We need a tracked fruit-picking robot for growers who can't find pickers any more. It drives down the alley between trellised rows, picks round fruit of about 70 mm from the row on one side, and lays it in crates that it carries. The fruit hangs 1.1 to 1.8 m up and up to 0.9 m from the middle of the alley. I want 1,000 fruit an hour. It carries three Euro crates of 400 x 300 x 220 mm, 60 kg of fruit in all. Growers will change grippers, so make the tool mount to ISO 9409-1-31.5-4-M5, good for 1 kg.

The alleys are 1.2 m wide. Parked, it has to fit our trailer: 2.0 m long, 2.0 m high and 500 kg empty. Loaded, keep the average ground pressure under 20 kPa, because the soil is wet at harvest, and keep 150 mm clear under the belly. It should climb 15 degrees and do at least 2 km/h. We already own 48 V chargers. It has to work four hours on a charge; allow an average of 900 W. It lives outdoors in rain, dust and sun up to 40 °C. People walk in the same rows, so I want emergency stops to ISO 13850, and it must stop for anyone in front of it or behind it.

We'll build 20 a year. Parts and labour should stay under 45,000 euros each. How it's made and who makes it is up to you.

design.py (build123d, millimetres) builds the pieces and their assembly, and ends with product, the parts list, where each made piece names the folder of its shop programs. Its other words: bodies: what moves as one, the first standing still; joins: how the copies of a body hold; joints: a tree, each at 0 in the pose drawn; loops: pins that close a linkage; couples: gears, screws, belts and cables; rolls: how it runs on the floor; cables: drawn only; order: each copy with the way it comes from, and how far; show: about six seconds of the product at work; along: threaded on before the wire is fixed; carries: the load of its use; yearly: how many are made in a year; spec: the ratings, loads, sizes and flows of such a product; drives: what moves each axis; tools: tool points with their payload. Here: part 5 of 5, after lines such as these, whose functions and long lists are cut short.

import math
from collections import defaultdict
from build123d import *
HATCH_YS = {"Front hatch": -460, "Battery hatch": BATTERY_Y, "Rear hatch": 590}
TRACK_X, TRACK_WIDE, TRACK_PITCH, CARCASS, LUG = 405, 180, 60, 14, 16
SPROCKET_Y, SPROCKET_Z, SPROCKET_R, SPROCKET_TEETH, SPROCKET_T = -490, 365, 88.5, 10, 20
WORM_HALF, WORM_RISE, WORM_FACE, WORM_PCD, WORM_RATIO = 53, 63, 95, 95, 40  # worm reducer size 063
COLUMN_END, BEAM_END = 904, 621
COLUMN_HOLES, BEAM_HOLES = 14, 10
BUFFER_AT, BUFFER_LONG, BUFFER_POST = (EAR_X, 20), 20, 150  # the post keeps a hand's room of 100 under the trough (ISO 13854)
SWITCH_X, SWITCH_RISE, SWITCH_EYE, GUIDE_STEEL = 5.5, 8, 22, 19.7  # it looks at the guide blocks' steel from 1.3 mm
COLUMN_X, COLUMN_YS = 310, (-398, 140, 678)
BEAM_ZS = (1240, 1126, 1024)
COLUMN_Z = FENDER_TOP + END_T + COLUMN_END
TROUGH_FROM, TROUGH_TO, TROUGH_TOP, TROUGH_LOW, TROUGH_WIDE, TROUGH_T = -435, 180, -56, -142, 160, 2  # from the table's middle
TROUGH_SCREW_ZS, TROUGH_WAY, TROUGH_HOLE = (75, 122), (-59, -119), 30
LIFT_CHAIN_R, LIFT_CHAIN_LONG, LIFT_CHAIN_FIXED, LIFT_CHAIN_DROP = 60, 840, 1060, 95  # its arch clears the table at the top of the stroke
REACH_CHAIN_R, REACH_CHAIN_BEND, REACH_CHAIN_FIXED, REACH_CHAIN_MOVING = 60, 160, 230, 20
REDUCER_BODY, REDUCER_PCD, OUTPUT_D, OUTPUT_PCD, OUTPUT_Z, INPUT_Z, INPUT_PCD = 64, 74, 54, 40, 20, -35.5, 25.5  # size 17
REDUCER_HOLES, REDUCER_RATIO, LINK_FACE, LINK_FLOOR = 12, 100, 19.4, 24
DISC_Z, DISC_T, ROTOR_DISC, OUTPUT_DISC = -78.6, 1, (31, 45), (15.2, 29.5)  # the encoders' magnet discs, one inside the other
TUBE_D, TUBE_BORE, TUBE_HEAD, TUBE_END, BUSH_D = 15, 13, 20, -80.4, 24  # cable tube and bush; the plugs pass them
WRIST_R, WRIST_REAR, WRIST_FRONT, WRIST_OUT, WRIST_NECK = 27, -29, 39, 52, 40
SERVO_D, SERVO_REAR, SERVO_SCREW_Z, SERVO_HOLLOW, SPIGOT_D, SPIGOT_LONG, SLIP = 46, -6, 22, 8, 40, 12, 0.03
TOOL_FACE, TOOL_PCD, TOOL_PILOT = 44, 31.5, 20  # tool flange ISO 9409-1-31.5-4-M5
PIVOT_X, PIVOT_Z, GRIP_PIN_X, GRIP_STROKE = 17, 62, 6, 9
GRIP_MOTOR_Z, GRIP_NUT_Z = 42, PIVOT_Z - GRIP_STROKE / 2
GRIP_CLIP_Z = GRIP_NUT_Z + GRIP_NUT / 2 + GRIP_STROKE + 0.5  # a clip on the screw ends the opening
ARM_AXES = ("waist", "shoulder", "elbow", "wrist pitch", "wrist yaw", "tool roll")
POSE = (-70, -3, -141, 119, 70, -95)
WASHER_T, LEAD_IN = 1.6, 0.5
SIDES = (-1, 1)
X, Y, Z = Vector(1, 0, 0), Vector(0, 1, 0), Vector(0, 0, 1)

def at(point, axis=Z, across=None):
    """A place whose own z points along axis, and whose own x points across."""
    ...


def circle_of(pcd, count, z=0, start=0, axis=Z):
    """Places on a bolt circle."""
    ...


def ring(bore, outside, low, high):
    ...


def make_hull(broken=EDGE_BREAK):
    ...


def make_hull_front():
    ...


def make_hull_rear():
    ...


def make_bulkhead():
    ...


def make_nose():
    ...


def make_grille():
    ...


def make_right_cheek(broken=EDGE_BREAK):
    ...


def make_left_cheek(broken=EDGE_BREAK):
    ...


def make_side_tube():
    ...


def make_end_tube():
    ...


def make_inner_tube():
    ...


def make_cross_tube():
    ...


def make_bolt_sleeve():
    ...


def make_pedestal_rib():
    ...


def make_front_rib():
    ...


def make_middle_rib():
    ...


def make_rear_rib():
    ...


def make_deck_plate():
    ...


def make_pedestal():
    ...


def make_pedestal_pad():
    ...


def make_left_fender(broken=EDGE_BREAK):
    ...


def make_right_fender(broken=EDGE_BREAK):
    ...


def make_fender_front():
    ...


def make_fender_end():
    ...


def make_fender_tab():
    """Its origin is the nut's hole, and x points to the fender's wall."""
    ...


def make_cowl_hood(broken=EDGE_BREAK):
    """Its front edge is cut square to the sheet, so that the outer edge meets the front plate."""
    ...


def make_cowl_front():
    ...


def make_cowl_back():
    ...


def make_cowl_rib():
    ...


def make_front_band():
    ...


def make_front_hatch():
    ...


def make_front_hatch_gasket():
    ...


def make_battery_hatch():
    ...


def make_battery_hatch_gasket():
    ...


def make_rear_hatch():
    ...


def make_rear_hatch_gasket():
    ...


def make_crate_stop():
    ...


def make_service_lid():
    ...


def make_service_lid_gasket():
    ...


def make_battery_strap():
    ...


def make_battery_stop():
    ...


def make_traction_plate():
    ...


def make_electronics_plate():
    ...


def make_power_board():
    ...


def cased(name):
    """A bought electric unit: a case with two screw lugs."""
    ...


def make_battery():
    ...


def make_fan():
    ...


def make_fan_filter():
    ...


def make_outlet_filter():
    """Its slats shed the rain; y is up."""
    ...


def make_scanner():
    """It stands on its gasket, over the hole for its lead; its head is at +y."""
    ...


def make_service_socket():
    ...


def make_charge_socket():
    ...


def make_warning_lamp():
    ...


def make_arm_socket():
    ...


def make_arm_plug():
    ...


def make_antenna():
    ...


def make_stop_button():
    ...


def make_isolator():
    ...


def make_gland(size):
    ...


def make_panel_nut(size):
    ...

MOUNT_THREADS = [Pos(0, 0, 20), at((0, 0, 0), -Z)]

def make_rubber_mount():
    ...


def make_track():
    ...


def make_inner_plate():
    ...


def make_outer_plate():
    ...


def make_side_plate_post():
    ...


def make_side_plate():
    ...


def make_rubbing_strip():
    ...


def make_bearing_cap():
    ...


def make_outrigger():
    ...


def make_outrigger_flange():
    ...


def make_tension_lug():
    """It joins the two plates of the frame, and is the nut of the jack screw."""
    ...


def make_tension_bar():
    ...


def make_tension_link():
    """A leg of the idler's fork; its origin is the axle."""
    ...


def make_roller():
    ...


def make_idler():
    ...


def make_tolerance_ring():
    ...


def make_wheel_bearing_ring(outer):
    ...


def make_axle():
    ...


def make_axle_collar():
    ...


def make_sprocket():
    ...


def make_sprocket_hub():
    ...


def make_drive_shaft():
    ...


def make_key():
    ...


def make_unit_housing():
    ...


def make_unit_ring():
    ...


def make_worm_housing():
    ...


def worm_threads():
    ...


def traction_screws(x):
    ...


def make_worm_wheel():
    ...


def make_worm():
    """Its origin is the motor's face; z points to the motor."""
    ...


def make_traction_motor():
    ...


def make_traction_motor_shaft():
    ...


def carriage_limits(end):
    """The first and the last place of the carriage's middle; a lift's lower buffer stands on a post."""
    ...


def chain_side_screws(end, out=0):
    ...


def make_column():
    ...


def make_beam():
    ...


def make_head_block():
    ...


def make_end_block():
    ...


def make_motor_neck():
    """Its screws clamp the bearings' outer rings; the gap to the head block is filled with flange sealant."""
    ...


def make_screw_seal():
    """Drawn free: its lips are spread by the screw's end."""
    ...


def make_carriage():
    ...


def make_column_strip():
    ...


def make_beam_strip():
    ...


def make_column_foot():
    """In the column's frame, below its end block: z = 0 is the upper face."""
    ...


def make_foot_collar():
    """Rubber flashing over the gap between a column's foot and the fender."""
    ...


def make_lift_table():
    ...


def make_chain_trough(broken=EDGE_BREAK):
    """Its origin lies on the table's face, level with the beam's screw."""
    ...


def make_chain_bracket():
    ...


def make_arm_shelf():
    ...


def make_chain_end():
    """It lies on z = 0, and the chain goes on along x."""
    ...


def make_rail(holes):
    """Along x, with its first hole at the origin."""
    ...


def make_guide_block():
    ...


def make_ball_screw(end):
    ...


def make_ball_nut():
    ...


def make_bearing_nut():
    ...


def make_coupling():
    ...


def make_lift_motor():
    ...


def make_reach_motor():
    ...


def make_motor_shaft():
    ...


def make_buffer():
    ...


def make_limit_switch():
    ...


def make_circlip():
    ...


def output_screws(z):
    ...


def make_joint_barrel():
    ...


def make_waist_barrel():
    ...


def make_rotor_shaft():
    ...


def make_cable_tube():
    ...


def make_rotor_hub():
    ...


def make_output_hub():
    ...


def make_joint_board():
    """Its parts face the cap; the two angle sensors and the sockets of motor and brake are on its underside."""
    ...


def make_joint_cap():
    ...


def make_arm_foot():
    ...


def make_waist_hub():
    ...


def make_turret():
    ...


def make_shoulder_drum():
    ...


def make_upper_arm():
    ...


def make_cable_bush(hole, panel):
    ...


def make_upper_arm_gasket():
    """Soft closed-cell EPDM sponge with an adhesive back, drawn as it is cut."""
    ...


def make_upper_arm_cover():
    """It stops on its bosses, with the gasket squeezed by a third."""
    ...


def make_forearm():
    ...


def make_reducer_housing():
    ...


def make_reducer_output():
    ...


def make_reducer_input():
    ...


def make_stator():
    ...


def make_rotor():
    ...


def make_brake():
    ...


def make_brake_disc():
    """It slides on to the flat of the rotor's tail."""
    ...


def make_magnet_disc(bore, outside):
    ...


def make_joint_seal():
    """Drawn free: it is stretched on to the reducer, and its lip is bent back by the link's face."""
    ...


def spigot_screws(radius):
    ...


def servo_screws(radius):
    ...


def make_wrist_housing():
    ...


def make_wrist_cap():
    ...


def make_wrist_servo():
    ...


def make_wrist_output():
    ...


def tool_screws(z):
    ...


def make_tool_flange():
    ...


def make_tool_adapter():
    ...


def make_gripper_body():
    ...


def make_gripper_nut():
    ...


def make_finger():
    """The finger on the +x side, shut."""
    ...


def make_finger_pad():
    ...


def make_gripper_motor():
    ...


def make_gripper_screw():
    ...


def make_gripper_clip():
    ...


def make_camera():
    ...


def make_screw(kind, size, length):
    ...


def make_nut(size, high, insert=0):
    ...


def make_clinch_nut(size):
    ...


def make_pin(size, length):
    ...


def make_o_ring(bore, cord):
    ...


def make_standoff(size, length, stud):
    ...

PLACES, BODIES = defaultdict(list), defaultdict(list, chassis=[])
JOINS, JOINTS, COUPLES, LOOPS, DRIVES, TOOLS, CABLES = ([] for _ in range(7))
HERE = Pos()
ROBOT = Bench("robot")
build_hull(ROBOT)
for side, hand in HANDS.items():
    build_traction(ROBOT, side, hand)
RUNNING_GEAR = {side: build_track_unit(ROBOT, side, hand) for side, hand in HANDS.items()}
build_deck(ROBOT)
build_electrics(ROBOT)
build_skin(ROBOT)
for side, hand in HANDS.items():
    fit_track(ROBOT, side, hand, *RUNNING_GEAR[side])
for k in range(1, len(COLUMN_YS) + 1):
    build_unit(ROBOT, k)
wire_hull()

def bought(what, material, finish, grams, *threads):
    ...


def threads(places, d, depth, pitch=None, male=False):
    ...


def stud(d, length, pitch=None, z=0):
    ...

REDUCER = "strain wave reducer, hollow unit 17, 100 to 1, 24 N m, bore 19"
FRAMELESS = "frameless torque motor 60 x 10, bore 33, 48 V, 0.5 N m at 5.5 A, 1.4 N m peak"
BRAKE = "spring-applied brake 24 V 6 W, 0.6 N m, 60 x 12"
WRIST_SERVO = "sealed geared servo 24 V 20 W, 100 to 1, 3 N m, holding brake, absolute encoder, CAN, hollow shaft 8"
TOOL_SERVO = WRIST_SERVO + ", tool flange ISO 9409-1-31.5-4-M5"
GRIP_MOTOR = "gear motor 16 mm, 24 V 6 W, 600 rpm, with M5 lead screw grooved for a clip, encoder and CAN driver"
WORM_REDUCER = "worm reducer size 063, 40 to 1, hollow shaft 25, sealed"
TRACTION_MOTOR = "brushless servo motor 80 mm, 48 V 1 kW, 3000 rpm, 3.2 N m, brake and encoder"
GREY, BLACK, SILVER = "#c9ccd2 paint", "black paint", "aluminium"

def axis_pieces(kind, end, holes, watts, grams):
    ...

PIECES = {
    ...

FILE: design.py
    "Worm housing": bought(WORM_REDUCER, "aluminium", "#8d949c paint", 3600, threads(worm_threads(), 8, 16), threads(traction_screws(WORM_FACE), 6, 12)),
    "Worm wheel": bought(WORM_REDUCER, "steel", "bright steel", 1900),
    "Worm": bought(WORM_REDUCER, "hardened steel", "bright steel", 700),
    "Traction motor": bought(TRACTION_MOTOR, "aluminium", BLACK, 3400),
    "Traction motor shaft": bought(TRACTION_MOTOR, "steel", "bright steel", 450),
    "Battery": bought("LiFePO4 battery pack 48 V 80 Ah with protection circuit, thermistors and two carrying handles", "steel", "#26303c paint", 38000),
    "Traction controller": bought("two-channel motor controller 48 V 2 x 60 A with brake outputs, safe torque off, CAN", "aluminium", SILVER, 1500),
    "Servo drive": bought("two-axis servo drive 48 V 2 x 30 A with two brake outputs, limit inputs, safe torque off and dynamic braking, CAN", "aluminium", BLACK, 600),
    "Brake chopper": bought("brake chopper 48 V, switching at 60 V, with its resistor of 2 ohm: 100 W, 1.8 kW peak", "aluminium", SILVER, 450),
    "Converter": bought("DC-DC converter 48 V to 24 V 10 A", "aluminium", SILVER, 380),
    "Arm converter": bought("DC-DC converter 48 V to 24 V 20 A", "aluminium", SILVER, 700),
    "Computer": bought("vision computer 24 V 60 W with satellite receiver, four GMSL2 camera inputs, four CAN ports and Ethernet", "aluminium", BLACK, 1300),
    "Radio stop": bought("safety radio stop receiver 24 V, two-channel output, PL d, with its hand sender", "plastic", "yellow plastic", 120),
    "Contactor": bought("DC contactor 150 A with a mirror contact, coil 24 V", "plastic", "black plastic", 350),
    "Precharge relay": bought("relay 60 V DC 6 A with forcibly guided contacts, coil 24 V", "plastic", "black plastic", 35),
    "Main fuse": bought("bolted fuse 125 A 80 V in its holder", "plastic", "black plastic", 120),
    "Converter fuse": bought("bolted fuse 15 A 80 V in its holder", "plastic", "black plastic", 40),
    "Charge fuse": bought("bolted fuse 30 A 80 V in its holder", "plastic", "black plastic", 40),
    "Precharge resistor": bought("aluminium-housed resistor 22 ohm 50 W", "aluminium", SILVER, 30),
    "Charge socket": bought("capped panel socket M22 with a square guard, 2 poles, 60 V 30 A", "plastic", "black plastic", 85, stud(22, 14, 1.5)),
    "Safety relay": bought("configurable safety relay 24 V: ten two-channel inputs, prompt and delayed outputs", "plastic", "yellow plastic", 280),
    "Fan": bought("axial fan 120 x 120 x 25, 24 V 4 W, 135 m3/h", "plastic", "black plastic", 150),
    "Fan filter": bought("fan filter 120 with a washable mat", "plastic", "black plastic", 55),
    "Outlet filter": bought("louvred air outlet 120 with a filter mat, IP54", "plastic", "black plastic", 110),
    "Scanner": bought("safety laser scanner 24 V 4 W, 3 m protective field, two-channel output, IP65", "aluminium", BLACK, 650),
    "Antenna": bought("satellite antenna, M16 through mount", "plastic", "#c9ccd2 plastic", 70, stud(16, 12, 1.5)),
    "Radio aerial": bought("flat radio aerial 868 MHz, M16 through mount", "plastic", "#c9ccd2 plastic", 60, stud(16, 12, 1.5)),
    "Warning lamp": bought("LED panel lamp M16, 24 V 0.5 W, red, IP67", "plastic", "red plastic", 10, stud(16, 12, 1.5)),
    "Stop button": bought("emergency stop button 22 mm, 40 mm head, twist release, 2 NC", "plastic", "red plastic", 60, stud(22, 12, 1.5)),
    "Isolator": bought("battery isolator switch 48 V 200 A, lockable, two M10 studs, IP66", "plastic", "black plastic", 250),
    "Service socket": bought("capped panel socket M16, 8 poles", "plastic", "black plastic", 18, stud(16, 10, 1.5)),
    "Arm socket": bought("sealed panel socket M22, keyed: 2 poles of 20 A, 2 of 10 A, a pair and a coaxial way", "brass", "nickel", 45, stud(22, 14, 1.5), stud(20, 10, 1, 14)),
    "Arm plug": bought("sealed cable plug with a coupling ring, keyed: 2 poles of 20 A, 2 of 10 A, a pair and a coaxial way", "brass", BLACK, 60, threads([at((0, 0, 4), -Z)], 20, 10, 1)),
    "Rubber mount": bought("rubber buffer mount 20 x 20 M6, two tapped holes", "rubber", "black rubber", 20, threads(MOUNT_THREADS, 6, 8)),
    **axis_pieces("Lift", COLUMN_END, COLUMN_HOLES, 400, 1450),
    **axis_pieces("Reach", BEAM_END, BEAM_HOLES, 200, 1100),
    "Bearing nut": bought("bearing lock nut M12 x 1", "steel", "blackened steel", 10, threads([HERE], 12, 10, 1)),
    "Coupling": bought("disc coupling 32 x 36 with clamp hubs, bores 10 and 14, 4 N m", "aluminium", SILVER, 60),
    "Buffer": bought("rubber stop buffer 11 x 20, stud M5", "rubber", "black rubber", 4, stud(5, 7)),
    "Screw seal": bought("radial shaft seal 10 x 22 x 7 with a dust lip, NBR", "rubber NBR", "black rubber", 3),
    "Limit switch": bought("inductive limit switch 24 V, 8 x 8 x 30, range 2.5 mm, NC", "plastic", "black plastic", 8),
    **{name: bought(f"drag chain 20 x 18 inside, 36 x 24 outside, bend radius {radius}, {long} long, with its two end links and their strain reliefs", "PA6-GF30", "black plastic", round(18 + 0.16 * long), threads(chain_side_screws(HERE), 4, 5))
       for name, radius, long in (("Chain end", LIFT_CHAIN_R, LIFT_CHAIN_LONG), ("Reach chain end", REACH_CHAIN_R, 530))},  # each end bears half the chain's mass
    "Reducer housing": bought(REDUCER, "steel", "bright steel", 680),
    "Reducer output": bought(REDUCER, "steel", "bright steel", 200, threads(output_screws(OUTPUT_Z), 3, 4.5)),
    "Reducer input": bought(REDUCER, "steel", "bright steel", 120, threads(circle_of(INPUT_PCD, 6, INPUT_Z, axis=-Z), 3, 5)),
    "Stator": bought(FRAMELESS, "steel", "copper", 140),
    "Rotor": bought(FRAMELESS, "steel", "bright steel", 54),
    "Brake": bought(BRAKE, "steel", "blackened steel", 170),
    "Brake disc": bought(BRAKE, "steel", "bright steel", 30),
    **{f"{kind} magnet disc": bought(f"encoder magnet disc {bore} x {outside} x {DISC_T}, {tracks}", "steel", "blackened steel", grams)
       for kind, (bore, outside), tracks, grams in (("Rotor", ROTOR_DISC, "one track of 44 pole pairs, poles 1.5 wide", 4.5),
                                                    ("Output", OUTPUT_DISC, "two nonius tracks of 32 and 31 pole pairs, poles 1.28 wide, absolute in one turn", 2.7))},
    **{name: bought(f"snap-in cable bushing for a {hole} mm hole, nylon", "PA6", "black plastic", 2) for name, hole in (("Cable bush", BUSH_D), ("Trough bush", TROUGH_HOLE))},
    "Joint seal": bought("V-ring seal 65, NBR", "rubber NBR", "black rubber", 5),
    **{name: bought(what, "aluminium", BLACK, 230, threads(servo_screws(SERVO_D / 2), 3, 5)) for name, what in (("Wrist servo", WRIST_SERVO), ("Tool servo", TOOL_SERVO))},

    "Tool flange": bought(TOOL_SERVO, "aluminium", BLACK, 45, threads(tool_screws(TOOL_FACE), 5, 10)),
    "Wrist output": bought(WRIST_SERVO, "aluminium", BLACK, 70, threads([Pos(0, 0, WRIST_OUT) * place for place in spigot_screws(SPIGOT_D / 2)], 3, 6)),
    "Gripper motor": bought(GRIP_MOTOR, "steel", "bright steel", 35, threads([Pos(side * 5.5, 0) for side in SIDES], 2, 4)),
    "Gripper screw": bought(GRIP_MOTOR, "steel", "bright steel", 6, stud(5, 26, z=GRIP_CLIP_Z - GRIP_MOTOR_Z)),
    "Gripper clip": {"bought": "DIN6799 3.2"},
    "Camera": bought("stereo depth camera 42 x 42 x 23, 2 W, GMSL2: pictures and power on one coaxial lead", "aluminium", BLACK, 60, threads([at((side * 10, 0, 0), -Z) for side in SIDES], 3, 5)),
}


def stance(arm, height, reach, grip, driven=500):
    """The robot at work: all three arms at these angles from the upright, with their beams so high, after so many mm along the row."""
    axes = {"reach": reach, "grip": grip, **{axis: angle - drawn for axis, angle, drawn in zip(ARM_AXES, arm, POSE)}}
    lifts = {f"lift {k}": z - height for k, z in enumerate(BEAM_ZS, 1)}
    turn = round(math.degrees(driven / (SPROCKET_R + CARCASS / 2)))
    return {"roll": driven, "left track": turn, "right track": turn, **lifts, **{f"{axis} {k + 1}": value for axis, value in axes.items() for k in range(len(COLUMN_YS))}}


READY, AT_FRUIT, TWISTED = (-90, -10, -130, 130, 90, -90), (-90, -50, -60, 110, 90, -90), (-90, -45, -70, 115, 90, 0)
FOLDED, SWUNG, UPRIGHT = (0, 0, -140, 50, 90, -90), (170, 0, -140, 50, 90, -90), (0, 0, 0, 0, 0, -90)
OVER_CRATE, IN_CRATE = (170, -75, -125, 110, 90, -90), (170, -134, -50, 94, 90, -90)
PICKING_Z, LOWEST_Z, DRAWN_IN, HOLDING = 1300, COLUMN_Z - carriage_limits(COLUMN_END)[1], -300, GRIP_STROKE / 2


def with_room(entry):
    """An arm's axes have their whole ranges once it stands upright; a shoulder also needs the other arms drawn in."""
    axis, _, unit = entry["name"].rpartition(" ")
    if axis not in ("reach", "grip", *ARM_AXES[:-1]):
        return entry
    moves = [(name, value) for name, value in stance(UPRIGHT, PICKING_Z, -400, 0).items() if name[:-2] in ("reach", *ARM_AXES)]
    own = {name: value for name, value in moves if name.endswith(unit) and name[:-2] not in ("reach", axis)}
    others = {name: value for name, value in moves if not name.endswith(unit) and axis == "shoulder"}
    return {**entry, "after": {**others, **own}}


def placed(name, piece):
    return [place * piece for place in PLACES[name]]


if __name__ == "__main__":
    assembly = Compound(children=[
        *placed("Hull", make_hull()),  # Hull
        *placed("Hull front", make_hull_front()),  # Hull front
        *placed("Hull rear", make_hull_rear()),  # Hull rear
        *placed("Battery stop", make_battery_stop()),  # Battery stop
        *placed("Bulkhead", make_bulkhead()),  # Bulkhead
        *placed("Nose", make_nose()),  # Nose
        *placed("Left cheek", make_left_cheek()),  # Left cheek
        *placed("Right cheek", make_right_cheek()),  # Right cheek
        *placed("Grille", make_grille()),  # Grille
        *placed("Fan", make_fan()),  # Fan
        *placed("Fan filter", make_fan_filter()),  # Fan filter
        *placed("Outlet filter", make_outlet_filter()),  # Outlet filter
        *placed("Scanner", make_scanner()),  # Scanner
        *placed("Charge socket", make_charge_socket()),  # Charge socket
        *placed("Worm housing", make_worm_housing()),  # Worm housing
        *placed("Worm wheel", make_worm_wheel()),  # Worm wheel
        *placed("Worm", make_worm()),  # Worm
        *placed("Traction motor", make_traction_motor()),  # Traction motor
        *placed("Traction motor shaft", make_traction_motor_shaft()),  # Traction motor shaft
        *placed("Outer plate", make_outer_plate()),  # Outer plate
        *placed("Outrigger", make_outrigger()),  # Outrigger
        *placed("Inner plate", make_inner_plate()),  # Inner plate
        *placed("Outrigger flange", make_outrigger_flange()),  # Outrigger flange
        *placed("Tension lug", make_tension_lug()),  # Tension lug
        *placed("Side plate post", make_side_plate_post()),  # Side plate post
        *placed("Roller", make_roller()),  # Roller
        *placed("Tolerance ring", make_tolerance_ring()),  # Tolerance ring
        *placed("Wheel bearing inner ring", make_wheel_bearing_ring(outer=False)),  # Wheel bearing inner ring
        *placed("Wheel bearing outer ring", make_wheel_bearing_ring(outer=True)),  # Wheel bearing outer ring
        *placed("Axle", make_axle()),  # Axle
        *placed("Axle collar", make_axle_collar()),  # Axle collar
        *placed("Idler", make_idler()),  # Idler
        *placed("Tension bar", make_tension_bar()),  # Tension bar
        *placed("Tension link", make_tension_link()),  # Tension link
        *placed("Flange bearing", make_unit_housing()),  # Flange bearing
        *placed("Flange bearing ring", make_unit_ring()),  # Flange bearing ring
        *placed("Bearing cap", make_bearing_cap()),  # Bearing cap
        *placed("Drive shaft", make_drive_shaft()),  # Drive shaft
        *placed("Key", make_key()),  # Key
        *placed("Sprocket hub", make_sprocket_hub()),  # Sprocket hub
        *placed("Sprocket", make_sprocket()),  # Sprocket
        *placed("Battery", make_battery()),  # Battery
        *placed("Battery strap", make_battery_strap()),  # Battery strap
        *placed("Electronics plate", make_electronics_plate()),  # Electronics plate
        *placed("Traction plate", make_traction_plate()),  # Traction plate
        *placed("Traction controller", cased("Traction controller")),  # Traction controller
        *placed("Servo drive", cased("Servo drive")),  # Servo drive
        *placed("Converter", cased("Converter")),  # Converter
        *placed("Computer", cased("Computer")),  # Computer
        *placed("Contactor", cased("Contactor")),  # Contactor
        *placed("Precharge resistor", cased("Precharge resistor")),  # Precharge resistor
        *placed("Main fuse", cased("Main fuse")),  # Main fuse
        *placed("Converter fuse", cased("Converter fuse")),  # Converter fuse
        *placed("Charge fuse", cased("Charge fuse")),  # Charge fuse
        *placed("Safety relay", cased("Safety relay")),  # Safety relay
        *placed("Arm converter", cased("Arm converter")),  # Arm converter
        *placed("Precharge relay", cased("Precharge relay")),  # Precharge relay
        *placed("Brake chopper", cased("Brake chopper")),  # Brake chopper
        *placed("Radio stop", cased("Radio stop")),  # Radio stop
        *placed("Power board", make_power_board()),  # Power board
        *placed("Rubber mount", make_rubber_mount()),  # Rubber mount
        *placed("Cross tube", make_cross_tube()),  # Cross tube
        *placed("Inner tube", make_inner_tube()),  # Inner tube
        *placed("Bolt sleeve", make_bolt_sleeve()),  # Bolt sleeve
        *placed("End tube", make_end_tube()),  # End tube
        *placed("Side tube", make_side_tube()),  # Side tube
        *placed("Pedestal rib", make_pedestal_rib()),  # Pedestal rib
        *placed("Front rib", make_front_rib()),  # Front rib
        *placed("Middle rib", make_middle_rib()),  # Middle rib
        *placed("Rear rib", make_rear_rib()),  # Rear rib
        *placed("Deck plate", make_deck_plate()),  # Deck plate
        *placed("Pedestal", make_pedestal()),  # Pedestal
        *placed("Pedestal pad", make_pedestal_pad()),  # Pedestal pad
        *placed("Pedestal gland", make_gland(20)),  # Pedestal gland
        *placed("Fender gland", make_gland(32)),  # Fender gland
        *placed("Stop gland", make_gland(20)),  # Stop gland
        *placed("Left fender", make_left_fender()),  # Left fender
        *placed("Fender front", make_fender_front()),  # Fender front
        *placed("Fender end", make_fender_end()),  # Fender end
        *placed("Fender tab", make_fender_tab()),  # Fender tab
        *placed("Stop button", make_stop_button()),  # Stop button
        *placed("Right fender", make_right_fender()),  # Right fender
        *placed("Isolator", make_isolator()),  # Isolator
        *placed("Service socket", make_service_socket()),  # Service socket
        *placed("Antenna", make_antenna()),  # Antenna
        *placed("Radio aerial", make_antenna()),  # Radio aerial
        *placed("Warning lamp", make_warning_lamp()),  # Warning lamp
        *placed("Chain gland", make_gland(25)),  # Chain gland
        *placed("Cowl hood", make_cowl_hood()),  # Cowl hood
        *placed("Cowl front", make_cowl_front()),  # Cowl front
        *placed("Cowl back", make_cowl_back()),  # Cowl back
        *placed("Cowl rib", make_cowl_rib()),  # Cowl rib
        *placed("Front band", make_front_band()),  # Front band
        *placed("Front hatch gasket", make_front_hatch_gasket()),  # Front hatch gasket
        *placed("Front hatch", make_front_hatch()),  # Front hatch
        *placed("Crate stop", make_crate_stop()),  # Crate stop
        *placed("Battery hatch gasket", make_battery_hatch_gasket()),  # Battery hatch gasket
        *placed("Battery hatch", make_battery_hatch()),  # Battery hatch
        *placed("Rear hatch gasket", make_rear_hatch_gasket()),  # Rear hatch gasket
        *placed("Rear hatch", make_rear_hatch()),  # Rear hatch
        *placed("Service lid gasket", make_service_lid_gasket()),  # Service lid gasket
        *placed("Service lid", make_service_lid()),  # Service lid
        *placed("Track", make_track()),  # Track
        *placed("Side plate", make_side_plate()),  # Side plate
        *placed("Rubbing strip", make_rubbing_strip()),  # Rubbing strip
        *placed("Carriage", make_carriage()),  # Carriage
        *placed("Lift guide block", make_guide_block()),  # Lift guide block
        *placed("Lift screw", make_ball_screw(COLUMN_END)),  # Lift screw
        *placed("Lift nut", make_ball_nut()),  # Lift nut
        *placed("Column", make_column()),  # Column
        *placed("Switch post", make_standoff(3, SWITCH_RISE, 5)),  # Switch post
        *placed("Limit switch", make_limit_switch()),  # Limit switch
        *placed("Lift rail", make_rail(COLUMN_HOLES)),  # Lift rail
        *placed("Head block", make_head_block()),  # Head block
        *placed("Buffer", make_buffer()),  # Buffer
        *placed("Thrust bearing inner ring", ring(12, 17.2, 0, 16)),  # Thrust bearing inner ring
        *placed("Thrust bearing outer ring", ring(17.3, 28, 0, 16)),  # Thrust bearing outer ring
        *placed("Bearing nut", make_bearing_nut()),  # Bearing nut
        *placed("Motor neck", make_motor_neck()),  # Motor neck
        *placed("Screw seal", make_screw_seal()),  # Screw seal
        *placed("Coupling", make_coupling()),  # Coupling
        *placed("Lift motor", make_lift_motor()),  # Lift motor
        *placed("Lift motor shaft", make_motor_shaft()),  # Lift motor shaft
        *placed("End block", make_end_block()),  # End block
        *placed("Buffer post", make_standoff(5, BUFFER_POST, 7)),  # Buffer post
        *placed("Tail bearing inner ring", ring(10, 15.1, 0, 8)),  # Tail bearing inner ring
        *placed("Tail bearing outer ring", ring(15.2, 26, 0, 8)),  # Tail bearing outer ring
        *placed("Circlip", make_circlip()),  # Circlip
        *placed("Column foot", make_column_foot()),  # Column foot
        *placed("Foot collar", make_foot_collar()),  # Foot collar
        *placed("Column strip", make_column_strip()),  # Column strip
        *placed("Chain bracket", make_chain_bracket()),  # Chain bracket
        *placed("Chain end", make_chain_end()),  # Chain end
        *placed("Reach chain end", make_chain_end()),  # Reach chain end
        *placed("Reach guide block", make_guide_block()),  # Reach guide block
        *placed("Reach screw", make_ball_screw(BEAM_END)),  # Reach screw
        *placed("Reach nut", make_ball_nut()),  # Reach nut
        *placed("Beam", make_beam()),  # Beam
        *placed("Reach rail", make_rail(BEAM_HOLES)),  # Reach rail
        *placed("Reach motor", make_reach_motor()),  # Reach motor
        *placed("Reach motor shaft", make_motor_shaft()),  # Reach motor shaft
        *placed("Beam strip", make_beam_strip()),  # Beam strip
        *placed("Lift table", make_lift_table()),  # Lift table
        *placed("Chain trough", make_chain_trough()),  # Chain trough
        *placed("Trough bush", make_cable_bush(TROUGH_HOLE, TROUGH_T)),  # Trough bush
        *placed("Arm shelf", make_arm_shelf()),  # Arm shelf
        *placed("Arm foot", make_arm_foot()),  # Arm foot
        *placed("Arm socket", make_arm_socket()),  # Arm socket
        *placed("Arm plug", make_arm_plug()),  # Arm plug
        *placed("Reducer housing", make_reducer_housing()),  # Reducer housing
        *placed("Reducer output", make_reducer_output()),  # Reducer output
        *placed("Reducer input", make_reducer_input()),  # Reducer input
        *placed("Rotor shaft", make_rotor_shaft()),  # Rotor shaft
        *placed("Rotor", make_rotor()),  # Rotor
        *placed("Waist barrel", make_waist_barrel()),  # Waist barrel
        *placed("Stator", make_stator()),  # Stator
        *placed("Joint seal", make_joint_seal()),  # Joint seal
        *placed("Brake", make_brake()),  # Brake
        *placed("Brake disc", make_brake_disc()),  # Brake disc
        *placed("Rotor hub", make_rotor_hub()),  # Rotor hub
        *placed("Rotor magnet disc", make_magnet_disc(*ROTOR_DISC)),  # Rotor magnet disc
        *placed("Output hub", make_output_hub()),  # Output hub
        *placed("Output magnet disc", make_magnet_disc(*OUTPUT_DISC)),  # Output magnet disc
        *placed("Joint board", make_joint_board()),  # Joint board
        *placed("Waist hub", make_waist_hub()),  # Waist hub
        *placed("Cable tube", make_cable_tube()),  # Cable tube
        *placed("Joint barrel", make_joint_barrel()),  # Joint barrel
        *placed("Joint cap", make_joint_cap()),  # Joint cap
        *placed("Turret", make_turret()),  # Turret
        *placed("Shoulder drum", make_shoulder_drum()),  # Shoulder drum
        *placed("Upper arm", make_upper_arm()),  # Upper arm
        *placed("Forearm", make_forearm()),  # Forearm
        *placed("Cable bush", make_cable_bush(BUSH_D, LINK_FLOOR - LINK_FACE)),  # Cable bush
        *placed("Upper arm gasket", make_upper_arm_gasket()),  # Upper arm gasket
        *placed("Upper arm cover", make_upper_arm_cover()),  # Upper arm cover
        *placed("Wrist housing", make_wrist_housing()),  # Wrist housing
        *placed("Wrist servo", make_wrist_servo()),  # Wrist servo
        *placed("Wrist output", make_wrist_output()),  # Wrist output
        *placed("Wrist cap", make_wrist_cap()),  # Wrist cap
        *placed("Tool servo", make_wrist_servo()),  # Tool servo
        *placed("Tool flange", make_tool_flange()),  # Tool flange
        *placed("Tool adapter", make_tool_adapter()),  # Tool adapter
        *placed("Gripper body", make_gripper_body()),  # Gripper body
        *placed("Gripper motor", make_gripper_motor()),  # Gripper motor
        *placed("Gripper screw", make_gripper_screw()),  # Gripper screw
        *placed("Gripper nut", make_gripper_nut()),  # Gripper nut
        *placed("Gripper clip", make_gripper_clip()),  # Gripper clip
        *placed("Finger", make_finger()),  # Finger
        *placed("Finger pad", make_finger_pad()),  # Finger pad
        *placed("Camera", make_camera()),  # Camera
        *placed("Button screw M3x8", make_screw("ISO7380", 3, 8)),  # Button screw M3x8
        *placed("Button screw M3x10", make_screw("ISO7380", 3, 10)),  # Button screw M3x10
        *placed("Button screw M4x10", make_screw("ISO7380", 4, 10)),  # Button screw M4x10
        *placed("Button screw M4x12", make_screw("ISO7380", 4, 12)),  # Button screw M4x12
        *placed("Button screw M5x8", make_screw("ISO7380", 5, 8)),  # Button screw M5x8
        *placed("Button screw M5x10", make_screw("ISO7380", 5, 10)),  # Button screw M5x10
        *placed("Button screw M8x16", make_screw("ISO7380", 8, 16)),  # Button screw M8x16
        *placed("Cap screw M2x6", make_screw("ISO4762", 2, 6)),  # Cap screw M2x6
        *placed("Cap screw M2x8", make_screw("ISO4762", 2, 8)),  # Cap screw M2x8
        *placed("Cap screw M3x6", make_screw("ISO4762", 3, 6)),  # Cap screw M3x6
        *placed("Cap screw M3x8", make_screw("ISO4762", 3, 8)),  # Cap screw M3x8
        *placed("Cap screw M3x10", make_screw("ISO4762", 3, 10)),  # Cap screw M3x10
        *placed("Cap screw M3x12", make_screw("ISO4762", 3, 12)),  # Cap screw M3x12
        *placed("Cap screw M3x20", make_screw("ISO4762", 3, 20)),  # Cap screw M3x20
        *placed("Cap screw M4x8", make_screw("ISO4762", 4, 8)),  # Cap screw M4x8
        *placed("Cap screw M4x12", make_screw("ISO4762", 4, 12)),  # Cap screw M4x12
        *placed("Cap screw M4x16", make_screw("ISO4762", 4, 16)),  # Cap screw M4x16
        *placed("Cap screw M4x20", make_screw("ISO4762", 4, 20)),  # Cap screw M4x20
        *placed("Cap screw M4x40", make_screw("ISO4762", 4, 40)),  # Cap screw M4x40
        *placed("Cap screw M5x10", make_screw("ISO4762", 5, 10)),  # Cap screw M5x10
        *placed("Cap screw M5x12", make_screw("ISO4762", 5, 12)),  # Cap screw M5x12
        *placed("Cap screw M5x16", make_screw("ISO4762", 5, 16)),  # Cap screw M5x16
        *placed("Cap screw M5x20", make_screw("ISO4762", 5, 20)),  # Cap screw M5x20
        *placed("Cap screw M5x25", make_screw("ISO4762", 5, 25)),  # Cap screw M5x25
        *placed("Cap screw M5x30", make_screw("ISO4762", 5, 30)),  # Cap screw M5x30
        *placed("Cap screw M5x35", make_screw("ISO4762", 5, 35)),  # Cap screw M5x35
        *placed("Cap screw M5x90", make_screw("ISO4762", 5, 90)),  # Cap screw M5x90
        *placed("Cap screw M6x10", make_screw("ISO4762", 6, 10)),  # Cap screw M6x10
        *placed("Cap screw M6x12", make_screw("ISO4762", 6, 12)),  # Cap screw M6x12
        *placed("Cap screw M6x16", make_screw("ISO4762", 6, 16)),  # Cap screw M6x16
        *placed("Cap screw M6x25", make_screw("ISO4762", 6, 25)),  # Cap screw M6x25
        *placed("Cap screw M6x55", make_screw("ISO4762", 6, 55)),  # Cap screw M6x55
        *placed("Cap screw M8x22", make_screw("ISO4762", 8, 22)),  # Cap screw M8x22
        *placed("Cap screw M8x30", make_screw("ISO4762", 8, 30)),  # Cap screw M8x30
        *placed("Clinch nut M4", make_clinch_nut(4)),  # Clinch nut M4
        *placed("Clinch nut M5", make_clinch_nut(5)),  # Clinch nut M5
        *placed("Clinch nut M6", make_clinch_nut(6)),  # Clinch nut M6
        *placed("Countersunk screw M3x8", make_screw("ISO10642", 3, 8)),  # Countersunk screw M3x8
        *placed("Countersunk screw M4x16", make_screw("ISO10642", 4, 16)),  # Countersunk screw M4x16
        *placed("Countersunk screw M5x16", make_screw("ISO10642", 5, 16)),  # Countersunk screw M5x16
        *placed("Dowel 3x16", make_pin(3, 16)),  # Dowel 3x16
        *placed("Dowel 3x26", make_pin(3, 26)),  # Dowel 3x26
        *placed("Dowel 4x8", make_pin(4, 8)),  # Dowel 4x8
        *placed("Dowel 4x10", make_pin(4, 10)),  # Dowel 4x10
        *placed("Dowel 4x16", make_pin(4, 16)),  # Dowel 4x16
        *placed("Dowel 4x30", make_pin(4, 30)),  # Dowel 4x30
        *placed("Dowel 5x12", make_pin(5, 12)),  # Dowel 5x12
        *placed("Dowel 5x16", make_pin(5, 16)),  # Dowel 5x16
        *placed("Dowel 6x20", make_pin(6, 20)),  # Dowel 6x20
        *placed("Flange bolt M8x16", make_screw("DIN6921", 8, 16)),  # Flange bolt M8x16
        *placed("Flange bolt M8x20", make_screw("DIN6921", 8, 20)),  # Flange bolt M8x20
        *placed("Flange bolt M10x35", make_screw("DIN6921", 10, 35)),  # Flange bolt M10x35
        *placed("Flange bolt M12x16", make_screw("DIN6921", 12, 16)),  # Flange bolt M12x16
        *placed("Flange bolt M12x25", make_screw("DIN6921", 12, 25)),  # Flange bolt M12x25
        *placed("Flange bolt M12x30", make_screw("DIN6921", 12, 30)),  # Flange bolt M12x30
        *placed("Grub screw M3x4", make_screw("ISO4026", 3, 4)),  # Grub screw M3x4
        *placed("Grub screw M6x5", make_screw("ISO4026", 6, 5)),  # Grub screw M6x5
        *placed("Hex bolt M10x20", make_screw("ISO4017", 10, 20)),  # Hex bolt M10x20
        *placed("Hex bolt M12x100", make_screw("ISO4017", 12, 100)),  # Hex bolt M12x100
        *placed("Large washer M10", ring(10.5, 30, 0, 2.5)),  # Large washer M10
        *placed("Lock nut M4", make_nut(4, 3.2, 1.8)),  # Lock nut M4
        *placed("Lock nut M5", make_nut(5, 4.7, 1.5)),  # Lock nut M5
        *placed("Lock nut M6", make_nut(6, 5.2, 1.8)),  # Lock nut M6
        *placed("Lock nut M10", make_nut(10, 8.4, 3)),  # Lock nut M10
        *placed("Nut M12", make_nut(12, 10.8)),  # Nut M12
        *placed("O-ring 38x2", make_o_ring(38, 2)),  # O-ring 38x2
        *placed("O-ring 81x2", make_o_ring(81, 2)),  # O-ring 81x2
        *placed("Panel nut M16", make_panel_nut(16)),  # Panel nut M16
        *placed("Panel nut M20", make_panel_nut(20)),  # Panel nut M20
        *placed("Panel nut M22", make_panel_nut(22)),  # Panel nut M22
        *placed("Panel nut M25", make_panel_nut(25)),  # Panel nut M25
        *placed("Panel nut M32", make_panel_nut(32)),  # Panel nut M32
        *placed("Sealing screw M3x6", make_screw("ISO7380", 3, 6)),  # Sealing screw M3x6
        *placed("Sealing screw M3x10", make_screw("ISO7380", 3, 10)),  # Sealing screw M3x10
        *placed("Sealing screw M6x8", make_screw("ISO7380", 6, 8)),  # Sealing screw M6x8
        *placed("Standoff M3x6", make_standoff(3, 6, 6)),  # Standoff M3x6
        *placed("Standoff M3x10", make_standoff(3, 10, 6)),  # Standoff M3x10
        *placed("Standoff M3x20", make_standoff(3, 20, 6)),  # Standoff M3x20
        *placed("Stud M4x10", make_pin(4, 10)),  # Stud M4x10
        *placed("Stud M5x12", make_pin(5, 12)),  # Stud M5x12
        *placed("Stud M6x16", make_pin(6, 16)),  # Stud M6x16
        *placed("Washer M6", ring(6.4, 12, 0, WASHER_T)),  # Washer M6
    ])

product = {
    "name": "Tracked picking robot with three lift columns",
    "yearly": 20,
    "pieces": PIECES,
    "bodies": dict(BODIES),
    "joins": JOINS,  # frames are welded in jigs; machine screws without a lock nut are set with thread locker, which also seals those through the hull
    "joints": [with_room(entry) for entry in JOINTS],
    "couples": COUPLES,
    "loops": LOOPS,
    "drives": DRIVES,
    "tools": TOOLS,
    "rolls": {"along": [0, -1, 0], "wheels": []},
    "cables": CABLES,
    "order": ROBOT.steps,
    "show": [
        {"move": stance(READY, PICKING_Z, 0, GRIP_STROKE), "seconds": 1.1},
        {"move": stance(AT_FRUIT, PICKING_Z, 0, GRIP_STROKE), "seconds": 0.5},
        {"move": stance(AT_FRUIT, PICKING_Z, 0, HOLDING), "seconds": 0.6},
        {"move": stance(TWISTED, PICKING_Z, 0, HOLDING), "seconds": 0.5},
        {"move": stance(FOLDED, PICKING_Z - 100, 0, HOLDING), "seconds": 0.6},
        {"move": stance(FOLDED, PICKING_Z - 200, DRAWN_IN, HOLDING), "seconds": 0.6},
        {"move": stance(SWUNG, LOWEST_Z + 50, DRAWN_IN, HOLDING), "seconds": 1},
        {"move": stance(OVER_CRATE, LOWEST_Z, DRAWN_IN, HOLDING), "seconds": 0.5},
        {"move": stance(IN_CRATE, LOWEST_Z, DRAWN_IN, HOLDING), "seconds": 0.5},
        {"move": stance(IN_CRATE, LOWEST_Z, DRAWN_IN, GRIP_STROKE), "seconds": 0.6},
    ],
    "carries": [{"on": [f"{name}-1" for name in HATCH_YS], "newtons": 600}],  # full crates in the well
    "spec": {"grams": 400000, "volts": 48, "watts": 900, "run_hours": 4, "mates": [["Tool flange-1", f"PCD {TOOL_PCD}"]]},
}
